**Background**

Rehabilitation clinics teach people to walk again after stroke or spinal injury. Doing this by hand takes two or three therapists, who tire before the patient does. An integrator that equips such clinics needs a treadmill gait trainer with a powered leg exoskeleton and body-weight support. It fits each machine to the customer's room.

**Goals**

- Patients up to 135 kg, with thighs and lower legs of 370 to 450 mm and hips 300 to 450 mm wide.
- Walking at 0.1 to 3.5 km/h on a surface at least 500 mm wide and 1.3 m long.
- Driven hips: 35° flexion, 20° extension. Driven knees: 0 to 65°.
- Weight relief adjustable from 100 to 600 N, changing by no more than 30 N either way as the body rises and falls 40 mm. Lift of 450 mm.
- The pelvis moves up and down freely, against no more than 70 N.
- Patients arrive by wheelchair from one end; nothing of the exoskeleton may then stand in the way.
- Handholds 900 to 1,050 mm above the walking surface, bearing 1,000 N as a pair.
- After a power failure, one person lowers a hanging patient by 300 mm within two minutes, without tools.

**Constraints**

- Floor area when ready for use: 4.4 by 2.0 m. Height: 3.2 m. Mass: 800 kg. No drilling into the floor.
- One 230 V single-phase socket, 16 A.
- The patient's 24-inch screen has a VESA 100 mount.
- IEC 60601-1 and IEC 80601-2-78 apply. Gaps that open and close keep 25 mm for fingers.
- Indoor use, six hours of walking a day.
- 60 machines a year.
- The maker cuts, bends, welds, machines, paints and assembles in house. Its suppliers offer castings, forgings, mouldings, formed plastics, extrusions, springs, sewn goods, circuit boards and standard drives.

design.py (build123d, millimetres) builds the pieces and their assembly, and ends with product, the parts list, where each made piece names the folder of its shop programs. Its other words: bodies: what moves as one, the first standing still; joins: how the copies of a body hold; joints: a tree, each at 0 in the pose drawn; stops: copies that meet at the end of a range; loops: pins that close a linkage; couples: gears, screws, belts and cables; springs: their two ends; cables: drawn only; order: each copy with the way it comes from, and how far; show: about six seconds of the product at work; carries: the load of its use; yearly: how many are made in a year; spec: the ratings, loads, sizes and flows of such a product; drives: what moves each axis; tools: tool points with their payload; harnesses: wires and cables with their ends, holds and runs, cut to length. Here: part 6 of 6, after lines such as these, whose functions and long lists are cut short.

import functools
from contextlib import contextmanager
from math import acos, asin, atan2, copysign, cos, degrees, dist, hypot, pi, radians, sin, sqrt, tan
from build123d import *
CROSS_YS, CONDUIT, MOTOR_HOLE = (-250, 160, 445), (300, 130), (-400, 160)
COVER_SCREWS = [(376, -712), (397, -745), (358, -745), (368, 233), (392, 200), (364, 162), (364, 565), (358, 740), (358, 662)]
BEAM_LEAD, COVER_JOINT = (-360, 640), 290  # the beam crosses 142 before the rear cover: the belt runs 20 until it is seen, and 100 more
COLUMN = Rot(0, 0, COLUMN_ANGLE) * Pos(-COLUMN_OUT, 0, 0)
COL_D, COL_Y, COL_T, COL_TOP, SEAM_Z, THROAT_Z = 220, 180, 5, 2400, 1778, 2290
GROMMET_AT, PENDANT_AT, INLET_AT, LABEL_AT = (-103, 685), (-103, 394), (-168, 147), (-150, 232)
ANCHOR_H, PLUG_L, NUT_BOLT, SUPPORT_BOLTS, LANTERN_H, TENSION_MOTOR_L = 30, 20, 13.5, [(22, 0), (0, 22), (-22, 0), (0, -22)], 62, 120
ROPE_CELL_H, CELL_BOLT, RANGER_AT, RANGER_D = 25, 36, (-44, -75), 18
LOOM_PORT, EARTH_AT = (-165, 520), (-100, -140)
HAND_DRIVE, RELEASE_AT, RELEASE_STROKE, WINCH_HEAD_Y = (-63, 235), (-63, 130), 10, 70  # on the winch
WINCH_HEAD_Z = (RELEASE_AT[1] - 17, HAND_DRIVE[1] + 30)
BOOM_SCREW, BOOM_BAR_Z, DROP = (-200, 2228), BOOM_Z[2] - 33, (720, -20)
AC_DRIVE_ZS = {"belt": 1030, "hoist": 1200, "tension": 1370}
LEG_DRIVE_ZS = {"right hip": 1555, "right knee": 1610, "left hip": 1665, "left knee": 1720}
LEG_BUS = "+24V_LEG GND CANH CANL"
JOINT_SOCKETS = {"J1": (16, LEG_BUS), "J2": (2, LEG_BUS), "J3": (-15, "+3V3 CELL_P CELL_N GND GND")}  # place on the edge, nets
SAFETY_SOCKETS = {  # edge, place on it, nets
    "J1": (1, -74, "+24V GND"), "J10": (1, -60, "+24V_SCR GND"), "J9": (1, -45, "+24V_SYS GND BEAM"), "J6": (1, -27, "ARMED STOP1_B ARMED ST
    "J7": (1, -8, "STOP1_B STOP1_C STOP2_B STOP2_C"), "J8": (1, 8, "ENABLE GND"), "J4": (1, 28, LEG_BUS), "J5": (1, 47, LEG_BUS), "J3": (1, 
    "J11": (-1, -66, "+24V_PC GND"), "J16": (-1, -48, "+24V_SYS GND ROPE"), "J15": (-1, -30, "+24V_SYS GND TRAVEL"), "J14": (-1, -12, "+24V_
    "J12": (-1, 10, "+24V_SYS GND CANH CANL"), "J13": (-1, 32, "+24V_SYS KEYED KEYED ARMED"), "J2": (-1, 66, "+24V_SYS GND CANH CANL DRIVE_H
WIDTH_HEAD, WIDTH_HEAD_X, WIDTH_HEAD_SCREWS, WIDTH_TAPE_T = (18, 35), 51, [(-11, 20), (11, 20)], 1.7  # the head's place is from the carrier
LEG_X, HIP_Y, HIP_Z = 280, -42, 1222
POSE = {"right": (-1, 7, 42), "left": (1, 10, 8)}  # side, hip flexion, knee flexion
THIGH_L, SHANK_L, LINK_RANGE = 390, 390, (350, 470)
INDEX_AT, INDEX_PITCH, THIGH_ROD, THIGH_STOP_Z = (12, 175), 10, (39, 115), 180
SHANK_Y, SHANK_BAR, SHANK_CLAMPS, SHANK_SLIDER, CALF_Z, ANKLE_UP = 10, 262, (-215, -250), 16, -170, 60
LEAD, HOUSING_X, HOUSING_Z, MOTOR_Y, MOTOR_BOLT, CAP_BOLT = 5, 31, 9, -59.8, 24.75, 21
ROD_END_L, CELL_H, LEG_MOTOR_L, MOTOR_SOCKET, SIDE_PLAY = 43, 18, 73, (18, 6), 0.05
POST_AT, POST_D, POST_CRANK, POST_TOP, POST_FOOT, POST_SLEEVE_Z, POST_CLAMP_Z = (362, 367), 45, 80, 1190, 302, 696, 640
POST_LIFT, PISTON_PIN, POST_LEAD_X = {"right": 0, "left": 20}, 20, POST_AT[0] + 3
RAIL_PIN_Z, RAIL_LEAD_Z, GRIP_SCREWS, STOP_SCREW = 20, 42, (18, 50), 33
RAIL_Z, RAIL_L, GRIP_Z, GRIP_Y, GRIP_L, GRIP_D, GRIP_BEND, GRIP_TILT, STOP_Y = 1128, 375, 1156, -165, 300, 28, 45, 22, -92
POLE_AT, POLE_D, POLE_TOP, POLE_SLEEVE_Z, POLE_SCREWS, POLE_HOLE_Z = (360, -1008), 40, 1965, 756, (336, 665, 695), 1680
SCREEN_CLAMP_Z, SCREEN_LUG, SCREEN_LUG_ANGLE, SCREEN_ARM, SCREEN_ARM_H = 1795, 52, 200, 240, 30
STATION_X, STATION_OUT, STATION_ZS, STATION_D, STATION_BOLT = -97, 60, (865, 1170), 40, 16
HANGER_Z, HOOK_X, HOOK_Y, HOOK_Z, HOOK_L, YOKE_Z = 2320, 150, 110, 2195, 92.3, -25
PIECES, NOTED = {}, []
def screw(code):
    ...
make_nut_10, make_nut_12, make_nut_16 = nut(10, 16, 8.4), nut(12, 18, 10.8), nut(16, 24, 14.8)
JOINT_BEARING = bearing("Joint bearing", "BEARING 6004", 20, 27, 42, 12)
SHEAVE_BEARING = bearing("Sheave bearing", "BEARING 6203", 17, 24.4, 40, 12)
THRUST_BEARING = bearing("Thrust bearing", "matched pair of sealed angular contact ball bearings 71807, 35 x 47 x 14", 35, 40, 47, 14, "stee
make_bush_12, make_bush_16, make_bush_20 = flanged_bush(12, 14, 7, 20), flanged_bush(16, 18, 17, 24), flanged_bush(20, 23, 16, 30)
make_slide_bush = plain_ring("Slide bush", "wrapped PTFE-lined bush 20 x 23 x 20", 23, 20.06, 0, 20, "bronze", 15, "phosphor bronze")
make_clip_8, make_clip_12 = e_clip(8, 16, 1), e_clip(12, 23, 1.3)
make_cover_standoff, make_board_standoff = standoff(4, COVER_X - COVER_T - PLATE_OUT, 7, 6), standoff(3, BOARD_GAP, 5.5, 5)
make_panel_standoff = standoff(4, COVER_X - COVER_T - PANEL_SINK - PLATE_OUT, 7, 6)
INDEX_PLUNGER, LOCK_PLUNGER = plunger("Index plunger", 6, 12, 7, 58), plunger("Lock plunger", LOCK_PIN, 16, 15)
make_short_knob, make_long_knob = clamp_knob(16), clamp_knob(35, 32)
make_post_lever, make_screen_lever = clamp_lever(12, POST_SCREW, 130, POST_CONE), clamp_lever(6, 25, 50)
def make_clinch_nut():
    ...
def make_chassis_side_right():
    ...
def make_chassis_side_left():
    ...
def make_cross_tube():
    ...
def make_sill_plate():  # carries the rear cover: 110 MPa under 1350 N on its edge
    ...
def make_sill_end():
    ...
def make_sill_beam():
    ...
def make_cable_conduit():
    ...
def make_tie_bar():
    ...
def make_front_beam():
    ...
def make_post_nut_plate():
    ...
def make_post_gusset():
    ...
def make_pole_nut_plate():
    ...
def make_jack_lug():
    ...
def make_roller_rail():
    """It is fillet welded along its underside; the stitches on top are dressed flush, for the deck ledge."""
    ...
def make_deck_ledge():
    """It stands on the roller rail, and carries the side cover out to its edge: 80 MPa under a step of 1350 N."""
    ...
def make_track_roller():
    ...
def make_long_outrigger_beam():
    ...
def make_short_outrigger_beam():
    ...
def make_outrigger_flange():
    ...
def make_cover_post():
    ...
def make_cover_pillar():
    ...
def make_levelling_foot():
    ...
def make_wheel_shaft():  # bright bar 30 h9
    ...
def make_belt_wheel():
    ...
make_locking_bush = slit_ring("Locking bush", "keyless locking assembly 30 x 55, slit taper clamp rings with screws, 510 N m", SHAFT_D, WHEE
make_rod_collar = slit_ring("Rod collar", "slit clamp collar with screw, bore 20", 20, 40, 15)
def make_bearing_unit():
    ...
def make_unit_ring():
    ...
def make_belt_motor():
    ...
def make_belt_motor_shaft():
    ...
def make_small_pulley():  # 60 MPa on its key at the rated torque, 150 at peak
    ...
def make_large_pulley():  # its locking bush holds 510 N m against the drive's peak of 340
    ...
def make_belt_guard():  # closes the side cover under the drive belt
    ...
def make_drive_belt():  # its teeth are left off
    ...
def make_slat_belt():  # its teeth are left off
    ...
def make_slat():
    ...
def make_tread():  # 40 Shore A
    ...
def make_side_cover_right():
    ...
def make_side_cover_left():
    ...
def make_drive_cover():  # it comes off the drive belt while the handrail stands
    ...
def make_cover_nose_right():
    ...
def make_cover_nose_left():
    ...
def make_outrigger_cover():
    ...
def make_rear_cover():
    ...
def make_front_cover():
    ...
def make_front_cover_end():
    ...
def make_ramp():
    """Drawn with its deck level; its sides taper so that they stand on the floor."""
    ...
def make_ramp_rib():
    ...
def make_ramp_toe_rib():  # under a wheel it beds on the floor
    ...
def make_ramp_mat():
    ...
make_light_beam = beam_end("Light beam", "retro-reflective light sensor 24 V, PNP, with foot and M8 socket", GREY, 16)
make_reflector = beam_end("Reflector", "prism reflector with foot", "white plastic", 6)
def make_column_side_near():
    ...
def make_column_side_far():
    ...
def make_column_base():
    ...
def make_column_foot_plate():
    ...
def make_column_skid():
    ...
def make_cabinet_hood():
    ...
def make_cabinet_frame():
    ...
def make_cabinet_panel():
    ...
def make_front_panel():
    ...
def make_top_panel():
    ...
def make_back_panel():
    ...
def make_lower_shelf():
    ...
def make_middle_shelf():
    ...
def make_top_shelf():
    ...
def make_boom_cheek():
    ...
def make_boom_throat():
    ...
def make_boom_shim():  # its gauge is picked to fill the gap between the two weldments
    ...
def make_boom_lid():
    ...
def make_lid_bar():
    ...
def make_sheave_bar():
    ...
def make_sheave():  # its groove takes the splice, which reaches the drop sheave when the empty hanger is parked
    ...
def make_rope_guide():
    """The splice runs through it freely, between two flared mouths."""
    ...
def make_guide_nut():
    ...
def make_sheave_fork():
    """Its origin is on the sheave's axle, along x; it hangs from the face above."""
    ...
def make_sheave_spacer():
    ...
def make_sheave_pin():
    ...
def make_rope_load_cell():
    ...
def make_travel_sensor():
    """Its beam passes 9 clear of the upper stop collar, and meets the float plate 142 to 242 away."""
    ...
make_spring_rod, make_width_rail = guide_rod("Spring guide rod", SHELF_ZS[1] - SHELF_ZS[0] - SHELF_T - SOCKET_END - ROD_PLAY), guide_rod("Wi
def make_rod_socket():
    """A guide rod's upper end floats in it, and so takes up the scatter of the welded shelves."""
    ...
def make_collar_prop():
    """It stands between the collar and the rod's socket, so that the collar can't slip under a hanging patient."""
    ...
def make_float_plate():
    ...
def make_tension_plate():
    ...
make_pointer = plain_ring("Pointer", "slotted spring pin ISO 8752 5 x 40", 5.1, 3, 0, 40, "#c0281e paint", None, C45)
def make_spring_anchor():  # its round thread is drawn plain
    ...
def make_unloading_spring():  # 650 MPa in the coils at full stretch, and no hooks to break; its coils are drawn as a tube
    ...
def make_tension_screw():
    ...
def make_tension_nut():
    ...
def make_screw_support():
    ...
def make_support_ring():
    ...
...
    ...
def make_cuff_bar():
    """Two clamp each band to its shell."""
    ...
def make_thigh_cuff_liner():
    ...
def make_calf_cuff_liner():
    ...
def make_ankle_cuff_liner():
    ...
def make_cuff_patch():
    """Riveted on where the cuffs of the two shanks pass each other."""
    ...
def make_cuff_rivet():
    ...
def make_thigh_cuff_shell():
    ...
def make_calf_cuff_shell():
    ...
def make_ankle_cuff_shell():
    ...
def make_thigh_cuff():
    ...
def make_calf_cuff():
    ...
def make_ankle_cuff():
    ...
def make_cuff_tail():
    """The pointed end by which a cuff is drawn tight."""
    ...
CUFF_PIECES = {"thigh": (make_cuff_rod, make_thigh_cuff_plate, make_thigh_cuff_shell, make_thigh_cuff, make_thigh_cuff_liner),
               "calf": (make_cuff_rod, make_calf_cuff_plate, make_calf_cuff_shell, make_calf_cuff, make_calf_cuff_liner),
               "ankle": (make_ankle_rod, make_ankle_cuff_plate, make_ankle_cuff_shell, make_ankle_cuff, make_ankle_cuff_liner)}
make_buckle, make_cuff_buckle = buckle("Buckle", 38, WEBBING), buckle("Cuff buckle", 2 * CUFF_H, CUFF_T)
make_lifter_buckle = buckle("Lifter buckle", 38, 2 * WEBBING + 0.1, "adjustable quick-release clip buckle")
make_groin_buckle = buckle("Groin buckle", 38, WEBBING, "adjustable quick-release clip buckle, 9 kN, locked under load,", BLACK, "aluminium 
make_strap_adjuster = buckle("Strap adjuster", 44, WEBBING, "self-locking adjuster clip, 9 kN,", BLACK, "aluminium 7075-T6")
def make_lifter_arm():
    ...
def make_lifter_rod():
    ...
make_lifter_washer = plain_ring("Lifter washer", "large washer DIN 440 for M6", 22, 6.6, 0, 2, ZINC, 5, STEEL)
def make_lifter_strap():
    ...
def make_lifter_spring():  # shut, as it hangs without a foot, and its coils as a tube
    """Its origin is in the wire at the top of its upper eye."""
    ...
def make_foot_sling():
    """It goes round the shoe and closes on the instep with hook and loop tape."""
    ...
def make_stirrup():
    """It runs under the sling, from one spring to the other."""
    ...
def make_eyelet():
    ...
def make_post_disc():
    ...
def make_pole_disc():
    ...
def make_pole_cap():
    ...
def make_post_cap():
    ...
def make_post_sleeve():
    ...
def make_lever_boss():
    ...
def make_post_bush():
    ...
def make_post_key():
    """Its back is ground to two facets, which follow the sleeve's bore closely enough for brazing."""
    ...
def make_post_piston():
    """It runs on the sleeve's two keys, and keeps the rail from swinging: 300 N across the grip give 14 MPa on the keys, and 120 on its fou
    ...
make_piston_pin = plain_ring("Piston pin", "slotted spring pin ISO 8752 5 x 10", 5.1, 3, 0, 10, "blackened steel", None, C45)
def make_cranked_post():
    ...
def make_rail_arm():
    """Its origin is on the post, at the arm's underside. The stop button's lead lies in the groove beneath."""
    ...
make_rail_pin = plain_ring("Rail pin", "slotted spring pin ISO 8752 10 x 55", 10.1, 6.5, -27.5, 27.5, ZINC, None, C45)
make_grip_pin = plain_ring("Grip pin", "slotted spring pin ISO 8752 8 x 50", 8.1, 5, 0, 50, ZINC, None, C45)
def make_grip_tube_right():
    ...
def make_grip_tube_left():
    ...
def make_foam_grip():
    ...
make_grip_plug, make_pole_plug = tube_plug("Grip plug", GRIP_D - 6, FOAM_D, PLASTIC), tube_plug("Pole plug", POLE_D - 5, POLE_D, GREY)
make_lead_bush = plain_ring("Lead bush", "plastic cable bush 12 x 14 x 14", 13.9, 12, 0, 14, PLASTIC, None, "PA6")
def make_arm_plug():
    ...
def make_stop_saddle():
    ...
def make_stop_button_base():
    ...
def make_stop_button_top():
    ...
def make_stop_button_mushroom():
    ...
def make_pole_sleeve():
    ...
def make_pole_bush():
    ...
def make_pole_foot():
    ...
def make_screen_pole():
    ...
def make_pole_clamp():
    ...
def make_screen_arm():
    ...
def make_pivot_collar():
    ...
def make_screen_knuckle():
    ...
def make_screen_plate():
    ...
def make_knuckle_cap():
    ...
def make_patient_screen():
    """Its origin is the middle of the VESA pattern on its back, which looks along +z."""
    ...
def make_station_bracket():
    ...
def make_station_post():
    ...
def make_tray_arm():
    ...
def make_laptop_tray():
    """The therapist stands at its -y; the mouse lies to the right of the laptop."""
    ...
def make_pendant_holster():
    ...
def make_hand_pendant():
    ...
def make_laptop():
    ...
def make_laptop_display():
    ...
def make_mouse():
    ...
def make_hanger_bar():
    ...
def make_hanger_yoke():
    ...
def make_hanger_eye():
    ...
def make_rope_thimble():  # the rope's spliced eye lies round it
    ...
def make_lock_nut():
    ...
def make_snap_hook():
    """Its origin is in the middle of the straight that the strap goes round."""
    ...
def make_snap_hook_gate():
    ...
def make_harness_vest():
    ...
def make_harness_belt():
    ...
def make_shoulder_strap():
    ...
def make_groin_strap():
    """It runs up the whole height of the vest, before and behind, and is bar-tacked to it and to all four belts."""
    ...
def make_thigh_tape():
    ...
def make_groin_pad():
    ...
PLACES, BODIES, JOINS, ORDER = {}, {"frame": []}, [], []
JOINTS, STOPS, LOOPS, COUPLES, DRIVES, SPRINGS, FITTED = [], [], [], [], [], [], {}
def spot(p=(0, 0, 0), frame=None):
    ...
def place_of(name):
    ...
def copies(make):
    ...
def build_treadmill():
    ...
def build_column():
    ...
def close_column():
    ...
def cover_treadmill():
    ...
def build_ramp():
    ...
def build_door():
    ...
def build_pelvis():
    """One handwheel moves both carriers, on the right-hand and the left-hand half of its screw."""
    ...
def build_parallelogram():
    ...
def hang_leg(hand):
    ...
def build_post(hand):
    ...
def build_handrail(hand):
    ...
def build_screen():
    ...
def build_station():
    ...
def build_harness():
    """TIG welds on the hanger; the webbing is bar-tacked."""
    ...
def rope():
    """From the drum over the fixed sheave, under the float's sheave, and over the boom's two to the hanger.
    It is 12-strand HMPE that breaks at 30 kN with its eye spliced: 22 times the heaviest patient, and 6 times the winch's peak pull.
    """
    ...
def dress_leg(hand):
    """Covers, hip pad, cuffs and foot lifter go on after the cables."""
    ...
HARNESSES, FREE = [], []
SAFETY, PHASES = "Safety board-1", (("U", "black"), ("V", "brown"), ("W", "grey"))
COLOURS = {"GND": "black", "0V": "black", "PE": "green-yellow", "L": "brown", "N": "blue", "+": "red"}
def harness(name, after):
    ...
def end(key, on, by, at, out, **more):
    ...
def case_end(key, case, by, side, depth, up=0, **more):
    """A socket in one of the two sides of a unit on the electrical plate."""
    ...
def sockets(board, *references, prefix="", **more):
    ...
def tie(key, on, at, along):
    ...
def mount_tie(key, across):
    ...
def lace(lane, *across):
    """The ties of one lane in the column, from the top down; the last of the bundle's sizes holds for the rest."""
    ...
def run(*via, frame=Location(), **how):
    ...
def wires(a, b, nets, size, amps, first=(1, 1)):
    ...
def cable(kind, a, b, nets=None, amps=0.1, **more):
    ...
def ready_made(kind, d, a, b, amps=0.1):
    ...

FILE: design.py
def motor_cable(axis, kind, d, amps, depth, up=0, brake=0):
    """A hybrid cable: phases, earth and brake, and the encoder's twisted 110 ohm pair in a screen of its own. Each screen's drain wire has its own pin."""
    cores = [*[(f"{axis} {net}", tint, amps) for net, tint in PHASES], ("PE", COLOURS["PE"], 0)]
    cores += [(f"{axis} brake+", "red 0.5 mm2", brake), (f"{axis} brake-", "violet 0.5 mm2", brake)] * bool(brake)
    cores += [(f"{axis} {net}", f"{tint} 0.25 mm2", flow) for net, tint, flow in (("outer screen", "orange", 0), ("pair screen", "yellow", 0), ("data+", "white", 0.1), ("data-", "blue", 0.1))]
    case_end(f"{axis} drive", f"{axis} drive", f"pluggable 5.08 {len(cores)}", 1, depth, up, fitted_in_place=True)
    HARNESSES[-1]["cables"].append({"kind": f"{len(cores)}x{kind}, hybrid, with a separately screened twisted encoder pair", "d": d, "from": f"{axis} drive", "to": f"{axis} motor",
                                    "cores": [[net, str(k), str(k), *more] for k, (net, *more) in enumerate(cores, 1)]})


def wire_mains():
    harness("Mains cord", "Mains plug-1")
    end("plug", "Mains inlet-1", "C19", (0, 0, 30), "+Z", drawn="Mains plug-1")
    HARNESSES[-1]["ends"]["wall"] = {"by": "open", "at": [640, 862, 6], "out": [-1, 0, 0]}
    run("plug", (-175, -250, 100), (-190, -255, 35), (-190, -170, 6), [-560, 620, 6], [-450, 810, 6], [-300, 862, 6], "wall", frame=COLUMN)  # behind the belt's lower run
    cable("3x1.5 cable", "plug", "wall", "L N PE", 8)

    harness("Mains wiring", "Rating plate-1")
    high, low = lace("mains", 10)
    end("inlet", "Mains inlet-1", "spade 6.3", (0, 0, -22), "-Z", row="+X", pitch=10)
    end("earth", FITTED["earth"], "ring M5", (0, 0, 0), "-X", row="+Z")
    end("transformer", "Transformer-1", "ferrule", (0, -10, 235), "+Z", row="+X", pitch=10)
    for case, pins in (("breaker", 2), ("supply", 3), ("contactor", 3)):
        case_end(case, case, f"pluggable 5.08 {pins}", -1, 60)
    HARNESSES[-1]["holds"]["fork"] = {"at": spot((-150, -135, 280), COLUMN), "along": [0, 0, 1]}
    run("inlet", (-162, -122, 180), "fork", frame=COLUMN, cover="sleeve")
    run("earth", (-135, -140, 130), "fork", frame=COLUMN)
    run("fork", low, cover="conduit 10")
    run("transformer", (-240, -100, 430), low, frame=COLUMN, cover="conduit 10")
    run(low, "breaker")
    run(low, (-190, -155, 720), "supply", frame=COLUMN)
    run(low, (-198, -155, 750), high, "contactor", frame=COLUMN)
    wires("inlet", "breaker", "L N", "1.5 mm2", 10)
    wires("inlet", "earth", "PE", "1.5 mm2", 0, (3, 1))
    wires("transformer", "contactor", "L2 N2", "1.5 mm2", 9)
    wires("transformer", "supply", "L2 N2", "1.5 mm2", 1, (3, 1))
    for case in ("contactor", "supply"):
        wires("earth", case, "PE", "1.5 mm2", 0, (1, 3))

    harness("Soft start", "@electrical plate")
    case_end("breaker", "breaker", "pluggable 5.08 2", 1, 60)
    case_end("limiter", "limiter", "pluggable 5.08 4", 1, 50)
    end("transformer", "Transformer-1", "ferrule", (0, 10, 235), "+Z", row="+X", pitch=10)
    run("breaker", "limiter")
    run("limiter", (-190, 45, 580), (-230, 0, 490), (-280, -55, 420), "transformer", frame=COLUMN, cover="sleeve")
    wires("breaker", "limiter", "L1 N1", "1.5 mm2", 10)
    wires("limiter", "transformer", "L1S N1S", "1.5 mm2", 10, (3, 1))

    mains_drives, leg_drives = ([f"{axis} drive" for axis in axes] for axes in (AC_DRIVE_ZS, LEG_DRIVE_ZS))
    harness("Drive mains", "@electrical plate")
    chain = ["contactor", *mains_drives, "leg supply"]
    for case in chain:
        case_end(case, case, "pluggable 5.08 3", 1, 14)
    for pair in zip(chain, chain[1:]):
        run(*pair)
        wires(*pair, "L3 N3 PE", "1.5 mm2", 9)

    harness("Leg power", "@electrical plate")
    for hand, (side, *_) in POSE.items():
        hip, knee = f"{hand} hip drive", f"{hand} knee drive"
        case_end(hand, "leg supply", "pluggable 5.08 2", 1, 45, -10 * side)
        for a, b in ((hand, hip), (hip, knee)):
            case_end(b, b, "pluggable 5.08 2", 1, 45)
            run(a, b)
            wires(a, b, f"+48V_{hand[0].upper()} 0V", "1.5 mm2", 10)

    drives = mains_drives + leg_drives
    harness("Drive bus", "@electrical plate")
    sockets(SAFETY, "J3")
    for case in drives:
        case_end(case, case, "pluggable 3.81 6", 1, *((57, 50) if case in mains_drives else (70,)))
    for pair in zip(("J3", *drives[::-1]), drives[::-1]):
        run(*pair, cover="twisted")
        wires(*pair, "+24V_DRV GND", "AWG22", 2.4)
        wires(*pair, "DRIVE_H DRIVE_L STO_A STO_B", "AWG24", 0.1, (3, 3))


def wire_motors():
    harness("Motor cables", "@electrical plate")
    high, low = lace("motor", 20)
    end("belt motor", "Belt motor-1", "M23", (72, 0, -275), "+X", fitted_in_place=True, after="Drive belt-1")
    end("hoist motor", "Winch motor-1", "M17", (-63, 20, 235), "+Z")
    end("tension motor", "Tension motor-1", "M17", (0, HOUSING_X, TENSION_MOTOR_L - 14), "+Y", keyed="turned insert")
    for axis, kind, d, amps, brake in (("belt", "1.5 screened cable", 11.5, 7, 0.7), ("hoist", "0.5 screened cable", 8.8, 3.5, 0.4), ("tension", "0.5 screened cable", 8.8, 2.6, 0.4)):
        motor_cable(axis, kind, d, amps, 36, -20, brake)
        run(f"{axis} drive", high)
    case_end("limit inputs", "hoist drive", "pluggable 3.81 4", 1, 36, -60, fitted_in_place=True)
    end("limit switches", "Winch motor-1", "M8 4", (-45, WINCH_HEAD_Y - 12, WINCH_HEAD_Z[1]), "+Z")
    run("limit inputs", high)
    run(low, "limit switches")
    cable("4x0.14 screened cable", "limit inputs", "limit switches", "LIMIT_COMMON TOP BOTTOM HAND_DRIVE")
    for key in ("web low", "cross tube"):
        mount_tie(key, 11.8)
    run(high, low, cover="ties")
    run(low, "hoist motor")
    run(low, (-150, 20, 560), (-130, -90, 520), (-75, -135, 450), "tension motor", frame=COLUMN)
    run(low, *[spot(p, COLUMN) for p in ((-135, 40, 520), (-115, -50, 400), (-90, -58, 260), (0, -54, 215), (110, -54, 235))], (-400, 200, 255), "web low",
        (-385, -240, 170), (-405, -340, 160), (-345, *MOTOR_HOLE), (-220, -370, 160), "cross tube", "belt motor")


def wire_signals():
    harness("Signal loom", "@electrical plate")
    ties = lace("signal", 13)
    board = ("J1", "J10", "J9", "J6", "J7", "J8")
    sockets(SAFETY, *board, fitted_in_place=True)
    case_end("supply", "supply", "pluggable 5.08 2", 1, 70)
    case_end("coil", "contactor", "pluggable 3.81 2", 1, 77)
    case_end("video", "controller", "HDMI", 1, 55)
    end("beam", "Light beam-1", "M8 3", (BEAM_LEAD[0] + COVER_SCREWS[-1][0], BEAM_LEAD[1] - COVER_SCREWS[-1][1], 0), "-Z")
    end("picture", "Patient screen-1", "HDMI", (-40, -88, -11), "-Y", row="+X")
    end("screen", "Patient screen-1", "barrel", (-110, -88, -11), "-Y")
    for key in board:
        run(key, ties[0])
    for key, across in (("outrigger", 14), ("web high", 9), ("web front", 9), ("short beam", 4), ("web left", 5)):
        mount_tie(key, across)
    run("video", ties[1])
    run(*ties, (-150, 70, 540), (-160, -30, 480), (-150, -70, 380), (-110, -80, 230), (0, -78, 186), "outrigger", frame=COLUMN, cover="ties")
    run(ties[4], "coil")
    run(ties[5], "supply")
    run("outrigger", (-440, 345, 215), (-445, 440, 248), "short beam", (-358, 575, 248), (-357, 620, 238), "beam")
    tie("near arm", "Screen arm-1", (70, 26, 15), "+X")
    tie("far arm", "Screen arm-2", (SCREEN_ARM - 70, 26, 15), "+X")
    x, y = POLE_AT
    run("outrigger", (-385, 260, 235), (-370, 180, 262), "web high", "web front", (-372, -900, 215), (-365, -970, 226), (-280, y, 200), (280, y, 200), (x, y, 290), (x, y, 1000),
        (x, y + 5, POLE_HOLE_Z - 40), (x, y - 22, POLE_HOLE_Z), (x - 20, y - 70, 1770), "near arm", "far arm")
    run("far arm", (-20, -990, 1745), "picture")
    run("far arm", (-60, -990, 1720), "screen")
    for hand, (side, *_) in POSE.items():
        lift, x, y = POST_LIFT[hand], side * POST_AT[0], POST_AT[1]
        end(f"{hand} stop", FITTED[f"{hand} stop"], "M8 4", (30, 42, 10), "+Y", fitted_in_place=True)
        for key in (f"{hand} arm back", f"{hand} arm front"):
            mount_tie(key, 4.5)
        under = [(-420, 350, 130)] if side < 0 else [(-390, *CONDUIT), (0, *CONDUIT), (380, *CONDUIT), (400, 220, 150), "web left", (405, 330, 200)]
        run("outrigger", *under, (side * POST_LEAD_X, y, 270), (x, y, 420), (x, y, 800 + lift), (x + side * POST_CRANK, y, 940 + lift), (x + side * POST_CRANK, y + 13, RAIL_Z + lift),
            (x + side * POST_CRANK, y + 7, RAIL_Z + RAIL_PIN_Z + 10 + lift), (x + side * POST_CRANK, y - 22, RAIL_Z + RAIL_LEAD_Z + lift), f"{hand} arm back", f"{hand} arm front", (x + side * POST_CRANK + 10, 50, RAIL_Z - 15 + lift),
            (x + side * POST_CRANK + 30, -20, RAIL_Z + 10 + lift), f"{hand} stop")
        cable("4x0.14 cable", "J6" if side < 0 else "J7", f"{hand} stop")
    wires("J1", "supply", SAFETY_SOCKETS["J1"][2], "1.5 mm2", 6.5)
    wires("J8", "coil", SAFETY_SOCKETS["J8"][2], "AWG22", 0.2)
    cable("3x0.14 cable", "J9", "beam")
    cable("2x0.5 cable", "J10", "screen", amps=1.3)
    ready_made("HDMI cable", 5, "video", "picture")


def wire_panel():
    harness("Panel loom", "Rating plate-1")
    ties = lace("panel", 11)
    board = ("J11", "J16", "J15", "J14", "J12", "J13", "J2")
    sockets(SAFETY, *board, fitted_in_place=True)
    case_end("controller", "controller", "pluggable 3.81 6", -1, 62, after="@boom")
    end("network", FITTED["controller"], "RJ45", (-60, 45, 40), "+Y", row="+X", fitted_in_place=True)
    end("display", "Column display-1", "JST XH 4", (-24, 30.9, -16), "+Y", row="+X")
    end("key", "Key switch-1", "ferrule", (0, 0, -25), "-Z", row="+X", pitch=8)
    end("rocker", "Rocker switch-1", "spade 4.8", (0, 0, -16), "-Z", row="+Y", pitch=8)
    end("travel", "Travel sensor-1", "M12 4", (0, 0, 22), "+Z")
    end("rope", "Rope load cell-1", "lead", (-12, -CELL_BOLT - 12, 10), "-Y")
    end("pendant", "Pendant socket-1", "solder", (0, 0, -14), "-Z", row="+X", pitch=4)
    end("laptop network", "Laptop-1", "RJ45", (165, 30, 13), "+X", row="+Y")
    end("laptop power", "Laptop-1", "barrel", (165, 55, 13), "+X")
    tie("station", "Station post-1", (0, -STATION_D / 2 - 5, 935), "+Z")
    for key in board:
        run(key, ties[0])
    run(*ties, cover="ties")
    run(ties[0], "controller")
    run("network", ties[1])
    run(ties[0], (-125, -160, 1850), (-70, -125, 1885), "travel", frame=COLUMN)
    run(ties[0], (-120, -163, 1870), (-95, -150, 1950), (-90, -100, 2150), "rope", frame=COLUMN)
    for k, key in ((1, "key"), (2, "display"), (2, "rocker")):
        run(ties[k], key)
    x, z = GROMMET_AT
    coil = [(-290 + 75 * cos(a), -205 - 2.2 * a, 600 - 58 * sin(a) + 25 * cos(a)) for a in (k * pi / 3 for k in range(1, 17))]
    run(ties[5], (x - 10, -146, z + 50), (x, -160, z + 3), (x, -198, z - 2), (x + 15, -232, z - 70), (x - 40, -215, z - 175), *coil, (-175, -255, 720), (-110, -290, 850), "station", frame=COLUMN, dressed=True)
    run("station", "laptop network")
    run("station", "laptop power")
    run(ties[6], "pendant")
    wires("J2", "controller", SAFETY_SOCKETS["J2"][2], "AWG24", 0.9)
    wires("J12", "display", SAFETY_SOCKETS["J12"][2], "AWG24", 0.1)
    wires("J13", "key", "+24V_SYS KEYED", "AWG22", 0.1)
    wires("J13", "rocker", "KEYED ARMED", "AWG22", 0.1, (3, 1))
    cable("3x0.14 screened cable", "J15", "travel")
    cable("3x0.14 screened cable", "J16", "rope")
    cable("3x0.25 grey cable", "J14", "pendant")
    cable("2x0.5 cable", "J11", "laptop power", amps=2.5)
    ready_made("slim Cat6", 4, "network", "laptop network")

    harness("Pendant cord", "Hand pendant-1")  # drawn at rest; drawn out, it reaches round the patient, who stands 1200 from the socket
    end("plug", "Pendant socket-1", "mould", (0, 22, 17), "+Y")
    end("pendant", "Hand pendant-1", "lead", (0, 0, 0), "-Z")
    run("plug", "pendant")
    cable("3x0.25 white coiled cable, draws out to 2500 mm", "plug", "pendant", SAFETY_SOCKETS["J14"][2], d=14)

    harness("Knob lead", "Rating plate-1")
    end("knob", "Unloading knob-1", "lead", (-11, 0, -18), "-X")
    end("display", "Column display-1", "JST PH 4", (0, 30.9, -16), "+Y", row="+X")
    run("knob", "display")
    wires("knob", "display", "+24V_SYS GND A B", "AWG26", 0.1)


def wire_legs():
    harness("Leg loom", "@left leg")
    ties = lace("leg", 9, 9, 17, 21)
    sockets(SAFETY, "J4", "J5")
    mount_tie("door", 22)
    run("J4", ties[0])
    run("J5", ties[0])
    run(*ties, cover="ties")
    run(ties[-1], (LOOM_PORT[0], COL_Y, LOOM_PORT[1]), (-160, 290, 530), (-120, 340, 620), "door", frame=COLUMN, cover="braid")
    for (hand, (side, flexion, _)), plug in zip(POSE.items(), ("J4", "J5")):
        hip, knee, mast, back, under, thigh = (f"{hand} {part}" for part in ("hip", "knee", "mast", "hip back", "hip under", "thigh"))
        at_hip = Pos(side * LEG_X, HIP_Y, HIP_Z)
        at_knee = at_hip * Rot(-flexion, 0, 0) * Pos(0, 0, -THIGH_L)
        sockets(FITTED[f"{hip} board"], "J1", "J2", prefix=f"{hip} ")
        sockets(FITTED[f"{knee} board"], "J2", prefix=f"{knee} ")
        for key, across in ((mast, 17), (back, 17 + side), (under, 12), (thigh, 12)):
            mount_tie(key, across)
        for axis in (hip, knee):
            end(f"{axis} motor", FITTED[f"{axis} motor"], "Micro-Fit 2x4", (*MOTOR_SOCKET, LEG_MOTOR_L), "+Z", row="+X", amps=7, **{"exit": "+Y"} if axis == knee else {})
            motor_cable(axis, "0.75 screened robot cable", 8.3, 5.7, 16)
            run(f"{axis} drive", ties[2 if side > 0 else 3])
        run("door", mast, cover="braid")
        run(mast, (side * 120, 880, 1130), (side * 230, 620, 1100), back, cover="braid")
        run(back, f"{hip} motor")
        run(back, under, (side * 35, 235, -200), (side * 60, 140, -245), thigh, f"{knee} motor", frame=at_hip)
        run(back, (35, 326, -40), (47, 270, -22), f"{hip} J1", frame=at_hip)
        if side > 0:  # the left leg's bus goes through the width sensor
            run(f"{hip} J2", (47, 200, 0), (47, 280, -8), (33, 326, -28), back, frame=at_hip)
            for key, x in (("width in", -9), ("width out", 9)):
                end(key, "Width sensor-1", "M8 4", (x, -WIDTH_HEAD[1] / 2, 0), "-Z", keyed="pins in, sockets out")
                run(back, (-5, 475 - x, -58), (-70, 490 - x, -66), (x - 120, 440, -62), key, frame=at_hip)
            cable("4x0.14 screened robot cable", f"{hip} J2", "width in", LEG_BUS)
        else:
            run(f"{hip} J2", (47, 200, 0), (47, 285, -4), (35, 326, -10), (10, 342, -40), under, frame=at_hip)
        run(thigh, (44, -18, 175), (47, -12, 100), f"{knee} J2", frame=at_knee)
        cable("4x0.14 screened robot cable", plug, f"{hip} J1")
        cable("4x0.14 screened robot cable", "width out" if side > 0 else f"{hip} J2", f"{knee} J2", LEG_BUS)
    for hand in POSE:
        for axis, led in ((f"{hand} hip", [(-8, 48, 6), (28, 78, 0)]), (f"{hand} knee", [(-30, 70, 4), (-70, 70, -2)])):
            harness(f"{axis} cell lead".capitalize(), "@left leg")
            end("cell", FITTED[f"{axis} cell"], "lead", (19, 0, CELL_H / 2), "+X")
            sockets(FITTED[f"{axis} board"], "J3")
            run("J3", *led, "cell", frame=place_of(FITTED[f"{axis} board"]), cover="twisted")
            wires("J3", "cell", JOINT_SOCKETS["J3"][1], "AWG28 flex", 0.01)


def wire():
    for part in (wire_mains, wire_motors, wire_signals, wire_panel, wire_legs):
        part()
    return HARNESSES


build_treadmill()
build_column()
cover_treadmill()
for leg in POSE:
    build_post(leg)
build_door()
build_parallelogram()
build_pelvis()
for leg in POSE:
    hang_leg(leg)
for leg in POSE:
    dress_leg(leg)
for leg in POSE:
    build_handrail(leg)
build_screen()
build_station()
close_column()
build_ramp()
build_harness()

# ======== A walk at 1.5 km/h: hip and knee flexion at each eighth of the stride
STRIDE = [(25, 3), (21, 17), (8, 11), (-4, 5), (-10, 10), (-2, 38), (17, 60), (27, 28)]


def walk():
    """The hoist takes the weight, the springs set the unloading, and the legs make two strides while the pelvis rises and falls."""
    moves = [{"move": {"winch": -45, "tension": -80}, "seconds": 1.2}]
    for k in range(1, 2 * len(STRIDE) + 1):
        bob = sin(pi * k / 2)
        move = {"belt": 70 * k, "rise": round(4 * bob), "float": round(-6 * bob)}
        for (hand, (_, flexion, bend)), phase in zip(POSE.items(), (5, 1)):
            hip, knee = STRIDE[(phase + k) % len(STRIDE)]
            move.update({f"{hand} hip": hip - flexion, f"{hand} knee": knee - bend})
        moves.append({"move": move, "seconds": 0.3, "steady": True})
    return moves


def leg_loads(shell, above, kg):
    """A thigh, or a shank with its foot, of the heaviest patient, at its centre of mass above the cuff."""
    return [{"on": f"{shell}-{k}", "at": spot((0, 0, side * above), place_of(f"{shell}-{k}")), "payload_kg": kg} for k, (side, *_) in enumerate(POSE.values(), 1)]


if __name__ == "__main__":
    assembly = Compound(children=[
        *copies(make_chassis_side_right),  # Chassis side right
        *copies(make_roller_rail),  # Roller rail
        *copies(make_cross_tube),  # Cross tube
        *copies(make_chassis_side_left),  # Chassis side left
        *copies(make_cable_conduit),  # Cable conduit
        *copies(make_tie_bar),  # Tie bar
        *copies(make_front_beam),  # Front beam
        *copies(make_pole_nut_plate),  # Pole nut plate
        *copies(make_nut_16),  # Nut M16
        *copies(make_post_nut_plate),  # Post nut plate
        *copies(make_post_gusset),  # Post gusset
        *copies(make_jack_lug),  # Jack lug
        *copies(make_long_outrigger_beam),  # Long outrigger beam
        *copies(make_short_outrigger_beam),  # Short outrigger beam
        *copies(make_outrigger_flange),  # Outrigger flange
        *copies(make_cover_post),  # Cover post
        *copies(make_cover_pillar),  # Cover pillar
        *copies(make_levelling_foot),  # Levelling foot
        *copies(make_tie_mount),  # Tie mount
        *copies(make_motor_grommet),  # Grommet 50
        *copies(make_post_grommet),  # Grommet 16
        *copies(make_belt_motor),  # Belt motor
        *copies(make_belt_motor_shaft),  # Belt motor shaft
        *copies(screw("ISO4762 M8x20")),  # Cap screw M8x20
        *copies(make_small_pulley),  # Small drive pulley
        *copies(screw("ISO4026 M8x8")),  # Set screw M8x8
        *copies(make_track_roller),  # Track roller
        *copies(make_belt_wheel),  # Belt wheel
        *copies(make_locking_bush),  # Locking bush
        *copies(make_wheel_shaft),  # Wheel shaft
        *copies(make_bearing_unit),  # Bearing unit
        *copies(make_unit_ring),  # Bearing unit inner ring
        *copies(screw("ISO4026 M6x6")),  # Set screw M6x6
        *copies(screw("ISO4762 M12x30")),  # Cap screw M12x30
        *copies(make_nut_12),  # Nut M12
        *copies(make_large_pulley),  # Large drive pulley
        *copies(make_drive_belt),  # Drive belt
        *copies(make_belt_guard),  # Belt guard
        *copies(screw("ISO7380 M5x10")),  # Button screw M5x10
        *copies(make_slat_belt),  # Slat belt
        *copies(make_slat),  # Slat
        *copies(make_tread),  # Tread
        *copies(screw("ISO7380 M5x12")),  # Button screw M5x12
        *copies(make_deck_ledge),  # Deck ledge
        *copies(screw("ISO7380 M5x14")),  # Button screw M5x14
        *copies(screw("ISO4026 M8x30")),  # Set screw M8x30
        *copies(make_sill_beam),  # Sill beam
        *copies(make_sill_end),  # Sill end
        *copies(make_sill_plate),  # Sill plate
        *copies(screw("ISO4762 M8x12")),  # Cap screw M8x12
        *copies(make_column_base),  # Column base
        *copies(make_column_foot_plate),  # Column foot plate
        *copies(make_column_side_near),  # Column side near
        *copies(make_lower_shelf),  # Lower shelf
        *copies(make_middle_shelf),  # Middle shelf

        *copies(make_top_shelf),  # Top shelf
        *copies(make_column_side_far),  # Column side far
        *copies(make_column_skid),  # Column skid
        *copies(make_cabinet_frame),  # Cabinet frame
        *copies(make_hinge_strap),  # Hinge strap
        *copies(make_lower_hinge_lug),  # Lower hinge lug
        *copies(make_upper_hinge_lug),  # Upper hinge lug
        *copies(screw("ISO4762 M12x35")),  # Cap screw M12x35
        *copies(make_spring_rod),  # Spring guide rod
        *copies(make_rod_collar),  # Rod collar
        *copies(make_tension_plate),  # Tension plate
        *copies(make_slide_bush),  # Slide bush
        *copies(make_pointer),  # Pointer
        *copies(make_float_plate),  # Float plate
        *copies(make_sheave_fork),  # Sheave fork
        *copies(make_sheave),  # Sheave
        *copies(SHEAVE_BEARING[0]),  # Sheave bearing inner ring
        *copies(SHEAVE_BEARING[1]),  # Sheave bearing outer ring
        *copies(make_sheave_spacer),  # Sheave spacer
        *copies(make_sheave_pin),  # Sheave pin
        *copies(make_clip_12),  # Retaining clip 12
        *copies(screw("ISO4762 M8x35")),  # Cap screw M8x35
        *copies(make_collar_prop),  # Collar prop
        *copies(make_rod_socket),  # Rod socket
        *copies(screw("ISO4762 M8x25")),  # Cap screw M8x25
        *copies(screw("ISO7380 M10x25")),  # Button screw M10x25
        *copies(make_screw_support),  # Screw support
        *copies(make_support_ring),  # Screw support inner ring
        *copies(screw("ISO4762 M4x25")),  # Cap screw M4x25
        *copies(make_tension_nut),  # Tension nut
        *copies(make_tension_screw),  # Tension screw
        *copies(screw("ISO4762 M5x20")),  # Cap screw M5x20
        *copies(make_coupling),  # Coupling
        *copies(make_motor_lantern),  # Motor lantern
        *copies(make_tension_motor),  # Tension motor
        *copies(make_tension_motor_rotor),  # Tension motor rotor
        *copies(screw("ISO4762 M5x80")),  # Cap screw M5x80
        *copies(make_unloading_spring),  # Unloading spring
        *copies(make_spring_anchor),  # Spring anchor
        *copies(make_rope_load_cell),  # Rope load cell
        *copies(screw("ISO4762 M8x30")),  # Cap screw M8x30
        *copies(make_travel_sensor),  # Travel sensor
        *copies(make_winch_motor),  # Winch motor
        *copies(make_winch_shaft),  # Winch shaft
        *copies(make_winch_hand_hub),  # Winch hand hub
        *copies(make_winch_release_pin),  # Winch release pin
        *copies(make_winch_drum),  # Winch drum
        *copies(make_drum_washer),  # Drum washer
        *copies(screw("ISO7380 M10x20")),  # Button screw M10x20
        *copies(make_earth_screw),  # Earth screw
        *copies(make_transformer),  # Transformer
        *copies(screw("ISO4762 M8x16")),  # Cap screw M8x16
        *copies(make_station_bracket),  # Station bracket
        *copies(make_column_display),  # Column display
        *copies(make_column_display_glass),  # Column display glass
        *copies(make_unloading_knob),  # Unloading knob
        *copies(make_key_switch),  # Key switch
        *copies(make_rocker_switch),  # Rocker switch
        *copies(make_small_grommet),  # Grommet 20
        *copies(make_pendant_socket),  # Pendant socket
        *copies(make_mains_inlet),  # Mains inlet
        *copies(screw("ISO7380 M3x8")),  # Button screw M3x8
        *copies(make_mains_plug),  # Mains plug
        *copies(make_loom_grommet),  # Grommet 45
        *copies(make_pendant_hook),  # Pendant hook
        *copies(make_rating_plate),  # Rating plate
        *copies(make_electrical_plate),  # Electrical plate
        *copies(make_limiter),  # Inrush limiter
        *copies(make_breaker),  # Mains breaker
        *copies(make_power_supply),  # Power supply
        *copies(make_contactor),  # Drive contactor
        *copies(make_leg_supply),  # Leg power supply
        *copies(make_controller),  # Motion controller
        *copies(make_belt_drive),  # Belt servo drive
        *copies(make_servo_drive),  # Servo drive
        *copies(make_leg_drive),  # Leg servo drive
        *copies(screw("ISO4762 M4x8")),  # Cap screw M4x8
        *copies(make_board_standoff),  # Standoff M3x6
        *copies(make_safety_board),  # Safety board
        *copies(screw("ISO4762 M3x6")),  # Cap screw M3x6
        *copies(screw("ISO4762 M5x12")),  # Cap screw M5x12
        *copies(make_boom_throat),  # Boom throat
        *copies(make_boom_cheek),  # Boom cheek
        *copies(make_sheave_bar),  # Sheave bar
        *copies(make_lid_bar),  # Lid bar
        *copies(make_rope_guide),  # Rope guide
        *copies(make_guide_nut),  # Rope guide nut
        *copies(make_boom_shim),  # Boom shim
        *copies(make_nut_10),  # Nut M10
        *copies(make_side_cover_left),  # Side cover left
        *copies(make_side_cover_right),  # Side cover right
        *copies(make_cover_nose_right),  # Cover nose right
        *copies(make_light_beam),  # Light beam
        *copies(make_drive_cover),  # Drive cover
        *copies(make_cover_nose_left),  # Cover nose left
        *copies(make_reflector),  # Reflector
        *copies(make_outrigger_cover),  # Outrigger cover
        *copies(make_front_panel),  # Front panel
        *copies(make_rear_cover),  # Rear cover
        *copies(make_front_cover),  # Front cover
        *copies(make_front_cover_end),  # Front cover end
        *copies(make_post_disc),  # Post disc
        *copies(make_post_sleeve),  # Post sleeve
        *copies(make_post_key),  # Post key
        *copies(make_lever_boss),  # Lever boss
        *copies(make_post_cap),  # Post cap
        *copies(screw("ISO4026 M5x6")),  # Set screw M5x6
        *copies(make_cranked_post),  # Cranked post
        *copies(make_post_bush),  # Post bush
        *copies(make_post_piston),  # Post piston
        *copies(make_piston_pin),  # Piston pin
        *copies(screw("ISO4026 M5x8")),  # Set screw M5x8
        *copies(make_post_lever),  # Clamp lever M12
        *copies(make_mast_cheek),  # Mast cheek
        *copies(make_mast_boss),  # Mast boss
        *copies(make_mast_shelf),  # Mast shelf
        *copies(make_spring_lug),  # Spring lug
        *copies(make_mast_back),  # Mast back
        *copies(make_mast_rim_right),  # Mast rim right
        *copies(make_mast_rim_left),  # Mast rim left
        *copies(make_door_beam),  # Door beam
        *copies(make_door_post),  # Door post
        *copies(make_door_foot),  # Door foot
        *copies(make_latch_sector),  # Latch sector
        *copies(make_bush_20),  # Flanged bush 20
        *copies(make_hinge_pin),  # Hinge pin
        *copies(screw("ISO4026 M6x20")),  # Set screw M6x20
        *copies(make_door_stop_bar),  # Door stop bar
        *copies(make_door_buffer),  # Door buffer
        *copies(LOCK_PLUNGER[0]),  # Lock plunger body
        *copies(LOCK_PLUNGER[1]),  # Lock plunger pin
        *copies(screw("ISO7380 M6x10")),  # Button screw M6x10
        *copies(make_lift_arm),  # Lift arm
        *copies(make_arm_boss),  # Arm boss
        *copies(make_bush_16),  # Flanged bush 16
        *copies(make_mast_pin),  # Mast pin
        *copies(make_buffer_roller),  # Buffer roller
        *copies(make_gas_spring_rod),  # Gas spring rod
        *copies(make_gas_spring),  # Gas spring
        *copies(make_rod_pin),  # Rod pin
        *copies(make_clip_8),  # Retaining clip 8
        *copies(make_pelvis_cross_plate),  # Pelvis cross plate
        *copies(make_pelvis_stem),  # Pelvis stem
        *copies(make_pelvis_upright),  # Pelvis upright
        *copies(make_width_rail),  # Width rail
        *copies(make_width_screw),  # Width screw
        *copies(make_leg_carrier),  # Leg carrier
        *copies(make_width_nut),  # Width nut
        *copies(screw("ISO4026 M6x12")),  # Set screw M6x12
        *copies(make_pelvis_end_plate),  # Pelvis end plate
        *copies(make_bush_12),  # Flanged bush 12
        *copies(make_handwheel),  # Handwheel
        *copies(screw("ISO4026 M6x8")),  # Set screw M6x8
        *copies(make_back_pad_rod),  # Back pad rod
        *copies(make_back_pad_flange),  # Back pad flange
        *copies(screw("ISO4762 M6x12")),  # Cap screw M6x12
        *copies(INDEX_PLUNGER[0]),  # Index plunger body
        *copies(INDEX_PLUNGER[1]),  # Index plunger pin
        *copies(make_back_pad_plate),  # Back pad plate
        *copies(make_back_pad_foam),  # Back pad foam
        *copies(make_back_pad_skin),  # Back pad skin
        *copies(make_pelvis_pin),  # Pelvis pin
        *copies(make_hip_bracket),  # Hip bracket
        *copies(make_width_sensor),  # Width sensor
        *copies(make_width_tape),  # Width tape
        *copies(make_hip_plate_right),  # Hip plate right
        *copies(make_hip_block),  # Hip block
        *copies(make_dowel),  # Dowel
        *copies(screw("ISO4762 M6x16")),  # Cap screw M6x16
        *copies(make_stop_post),  # Stop post
        *copies(make_stop_sleeve),  # Stop sleeve
        *copies(make_thigh_bar),  # Thigh bar
        *copies(make_joint_shaft),  # Joint shaft
        *copies(make_joint_spacer),  # Joint spacer
        *copies(JOINT_BEARING[0]),  # Joint bearing inner ring
        *copies(JOINT_BEARING[1]),  # Joint bearing outer ring
        *copies(make_encoder_magnet),  # Encoder magnet
        *copies(make_actuator_housing),  # Actuator housing
        *copies(THRUST_BEARING[0]),  # Thrust bearing inner ring
        *copies(THRUST_BEARING[1]),  # Thrust bearing outer ring
        *copies(make_nut_sleeve),  # Nut sleeve
        *copies(make_sleeve_lock_nut),  # Sleeve lock nut
        *copies(make_ball_nut),  # Ball nut
        *copies(make_ball_screw),  # Ball screw
        *copies(make_bearing_cap),  # Bearing cap
        *copies(screw("ISO4762 M4x30")),  # Cap screw M4x30
        *copies(make_screw_tube),  # Screw tube
        *copies(make_leg_motor),  # Leg motor
        *copies(make_leg_motor_rotor),  # Leg motor rotor
        *copies(make_motor_pulley),  # Motor pulley
        *copies(make_actuator_belt),  # Actuator belt
        *copies(make_load_cell),  # Load cell
        *copies(make_rod_end),  # Rod end
        *copies(make_hip_plate_left),  # Hip plate left
        *copies(make_joint_board),  # Joint board
        *copies(make_cover_standoff),  # Standoff M4x17
        *copies(make_panel_standoff),  # Standoff M4x15
        *copies(make_thigh_plate_right),  # Thigh plate right
        *copies(make_thigh_guide),  # Thigh guide
        *copies(make_thigh_gib),  # Thigh gib
        *copies(screw("ISO7380 M4x10")),  # Button screw M4x10
        *copies(make_shank_bar),  # Shank bar
        *copies(make_thigh_plate_left),  # Thigh plate left
        *copies(make_shank_slider),  # Shank slider
        *copies(make_shank_saddle),  # Shank saddle
        *copies(make_long_knob),  # Clamp knob M6x35
        *copies(make_hip_cover_right),  # Hip cover right
        *copies(make_hip_cover_left),  # Hip cover left
        *copies(make_hip_pad_plate),  # Hip pad plate
        *copies(make_hip_pad_foam),  # Hip pad foam
        *copies(make_hip_pad_skin),  # Hip pad skin
        *copies(make_pelvis_strap),  # Pelvis strap
        *copies(make_strap_bar),  # Strap bar
        *copies(screw("ISO7380 M4x16")),  # Button screw M4x16
        *copies(make_thigh_cover_right),  # Thigh cover right
        *copies(make_thigh_cover_left),  # Thigh cover left
        *copies(make_cuff_rod),  # Cuff rod
        *copies(make_thigh_cuff_plate),  # Thigh cuff plate
        *copies(make_cuff_hook),  # Cuff hook
        *copies(make_thigh_cuff_shell),  # Thigh cuff shell
        *copies(screw("ISO7380 M6x12")),  # Button screw M6x12
        *copies(make_thigh_cuff),  # Thigh cuff
        *copies(make_cuff_buckle),  # Cuff buckle
        *copies(make_cuff_tail),  # Cuff tail
        *copies(make_short_knob),  # Clamp knob M6x16
        *copies(make_cuff_clamp),  # Cuff clamp
        *copies(screw("ISO4762 M5x30")),  # Cap screw M5x30
        *copies(make_calf_cuff_plate),  # Calf cuff plate
        *copies(make_calf_cuff_shell),  # Calf cuff shell
        *copies(make_calf_cuff),  # Calf cuff
        *copies(make_ankle_rod),  # Ankle rod
        *copies(make_ankle_pin),  # Ankle rod pin
        *copies(make_ankle_cuff_plate),  # Ankle cuff plate
        *copies(make_ankle_cuff_shell),  # Ankle cuff shell
        *copies(make_ankle_cuff),  # Ankle cuff
        *copies(make_cuff_bar),  # Cuff bar
        *copies(make_cuff_patch),  # Cuff patch
        *copies(make_cuff_rivet),  # Cuff rivet
        *copies(make_thigh_cuff_liner),  # Thigh cuff liner
        *copies(make_calf_cuff_liner),  # Calf cuff liner
        *copies(make_ankle_cuff_liner),  # Ankle cuff liner
        *copies(make_lifter_arm),  # Lifter arm
        *copies(screw("ISO4762 M6x25")),  # Cap screw M6x25
        *copies(make_lifter_rod),  # Lifter rod
        *copies(make_lifter_washer),  # Lifter washer
        *copies(make_lifter_spring),  # Lifter spring
        *copies(make_lifter_strap),  # Lifter strap
        *copies(make_eyelet),  # Eyelet
        *copies(make_lifter_buckle),  # Lifter buckle
        *copies(make_buckle),  # Buckle
        *copies(make_stirrup),  # Stirrup
        *copies(make_foot_sling),  # Foot sling
        *copies(make_rail_arm),  # Rail arm
        *copies(make_rail_pin),  # Rail pin
        *copies(make_lead_bush),  # Lead bush
        *copies(make_arm_plug),  # Arm plug
        *copies(make_grip_tube_right),  # Grip tube right
        *copies(make_foam_grip),  # Foam grip
        *copies(make_grip_plug),  # Grip plug
        *copies(make_stop_saddle),  # Stop saddle
        *copies(make_stop_button_base),  # Stop button base
        *copies(make_stop_button_top),  # Stop button top
        *copies(make_stop_button_mushroom),  # Stop button mushroom
        *copies(screw("ISO4762 M4x16")),  # Cap screw M4x16
        *copies(make_grip_pin),  # Grip pin
        *copies(screw("ISO4026 M8x12")),  # Set screw M8x12
        *copies(make_grip_tube_left),  # Grip tube left
        *copies(make_pole_disc),  # Pole disc
        *copies(make_pole_sleeve),  # Pole sleeve
        *copies(make_pole_cap),  # Pole cap
        *copies(make_screen_pole),  # Screen pole
        *copies(make_pole_bush),  # Pole bush
        *copies(make_pole_foot),  # Pole foot
        *copies(screw("ISO4026 M5x12")),  # Set screw M5x12
        *copies(make_pole_clamp),  # Pole clamp
        *copies(make_screen_lever),  # Clamp lever M6
        *copies(make_pole_plug),  # Pole plug
        *copies(make_pivot_collar),  # Pivot collar
        *copies(make_screen_arm),  # Screen arm
        *copies(screw("ISO4762 M10x50")),  # Cap screw M10x50
        *copies(make_screen_knuckle),  # Screen knuckle
        *copies(make_knuckle_cap),  # Knuckle cap
        *copies(make_screen_plate),  # Screen plate
        *copies(screw("ISO4762 M6x20")),  # Cap screw M6x20
        *copies(make_patient_screen),  # Patient screen
        *copies(screw("ISO7380 M4x12")),  # Button screw M4x12
        *copies(make_tray_arm),  # Tray arm
        *copies(make_station_post),  # Station post
        *copies(make_laptop_tray),  # Laptop tray
        *copies(screw("ISO7380 M6x16")),  # Button screw M6x16
        *copies(make_pendant_holster),  # Pendant holster
        *copies(screw("ISO7380 M4x8")),  # Button screw M4x8
        *copies(make_hand_pendant),  # Hand pendant
        *copies(make_laptop),  # Laptop
        *copies(make_laptop_display),  # Laptop display
        *copies(make_mouse),  # Mouse
        *copies(make_lowering_shaft),  # Lowering shaft
        *copies(make_release_knob),  # Release knob
        *copies(make_top_panel),  # Top panel
        *copies(make_clinch_nut),  # Clinch nut M4
        *copies(make_back_panel),  # Back panel
        *copies(make_boom_lid),  # Boom lid
        *copies(make_cabinet_hood),  # Cabinet hood
        *copies(make_cabinet_panel),  # Cabinet panel
        *copies(make_ramp),  # Ramp
        *copies(make_ramp_rib),  # Ramp rib
        *copies(make_ramp_toe_rib),  # Ramp toe rib
        *copies(make_ramp_mat),  # Ramp mat
        *copies(make_hanger_bar),  # Hanger bar
        *copies(make_hanger_eye),  # Hanger eye
        *copies(make_hanger_yoke),  # Hanger yoke
        *copies(make_rope_thimble),  # Rope thimble
        *copies(screw("ISO4762 M10x35")),  # Cap screw M10x35
        *copies(make_lock_nut),  # Lock nut M10
        *copies(make_snap_hook),  # Snap hook
        *copies(make_snap_hook_gate),  # Snap hook gate
        *copies(make_shoulder_strap),  # Shoulder strap
        *copies(make_strap_adjuster),  # Strap adjuster
        *copies(make_harness_vest),  # Harness vest
        *copies(make_groin_strap),  # Groin strap
        *copies(make_groin_buckle),  # Groin buckle
        *copies(make_harness_belt),  # Harness belt
        *copies(make_thigh_tape),  # Thigh tape
        *copies(make_groin_pad),  # Groin pad
    ])

product = {
    "name": "Gait training robot on a slat treadmill",
    "yearly": 60,
    "pieces": PIECES,
    "bodies": BODIES,
    "joins": JOINS,
    "joints": JOINTS,
    "stops": STOPS,
    "loops": LOOPS,
    "couples": COUPLES,
    "springs": SPRINGS,
    "drives": DRIVES,
    # Supply rails
    # 230 V 10 A: inlet, main switch with C13 breaker and filter, inrush limiter, isolating transformer; on to the 24 V supply, and through the
    #   contactor to the drives of belt, hoist and tension and to the 48 V supply
    # 48 V 2 x 10 A: medical supply to the two drives of each leg; no mains reaches the door or the orthoses
    # 24 V 8 A: supply to the safety board, which fuses it for the controller and sensors (2 A), the drives' logic, brakes and the contactor's
    #   coil (3 A), the joint boards (1 A), the screen (2 A) and the laptop (4 A); each board makes its own 3.3 V
    # Each motor has its own drive, and one hybrid cable for phases, encoder and brake: belt, hoist and tension in Motor cables, hips and knees in Leg loom
    # Angle sensors and load cells: the joint boards, on the CAN bus in Leg loom with the width sensor. Rope cell, travel sensor and pendant: safety board, Panel loom
    # Each CAN bus ends in 120 ohm twice: the legs' at the two knee boards, the drives' at the controller and the belt drive
    # Stop buttons and light beam: safety board, Signal loom; a button, the key or the watchdog drops the contactor and both channels of safe
    #   torque off, and the brakes of belt, hoist and tension close. The hoist's limit switches go straight to its drive, in Motor cables
    "harnesses": wire(),
    "cables": rope(),
    "tools": [{"on": "Hanger bar-1", "at": spot((*DROP, HANGER_Z), COLUMN), "payload_kg": 135},
              *leg_loads("Thigh cuff shell", 0.57 * THIGH_L - THIGH_ROD[1], 13.5), *leg_loads("Calf cuff shell", -0.6 * SHANK_L - CALF_Z, 8.2)],
    "carries": [{"on": ["Tread-15"], "newtons": 1350}, {"on": ["Rear cover-1"], "newtons": 1350},
                {"on": ["Deck ledge-1"], "newtons": 1350},
                {"on": ["Ramp mat-1"], "newtons": 2300}, {"on": ["Sheave fork-4"], "newtons": 1350}, {"on": ["Grip tube right-1", "Grip tube left-1"], "newtons": 1000}],
    "spec": {"grams": 657000, "volts": 230, "watts": 2300, "mates": [["Screen plate-1", "VESA 100"]]},
    "order": ORDER,
    "show": walk(),
}
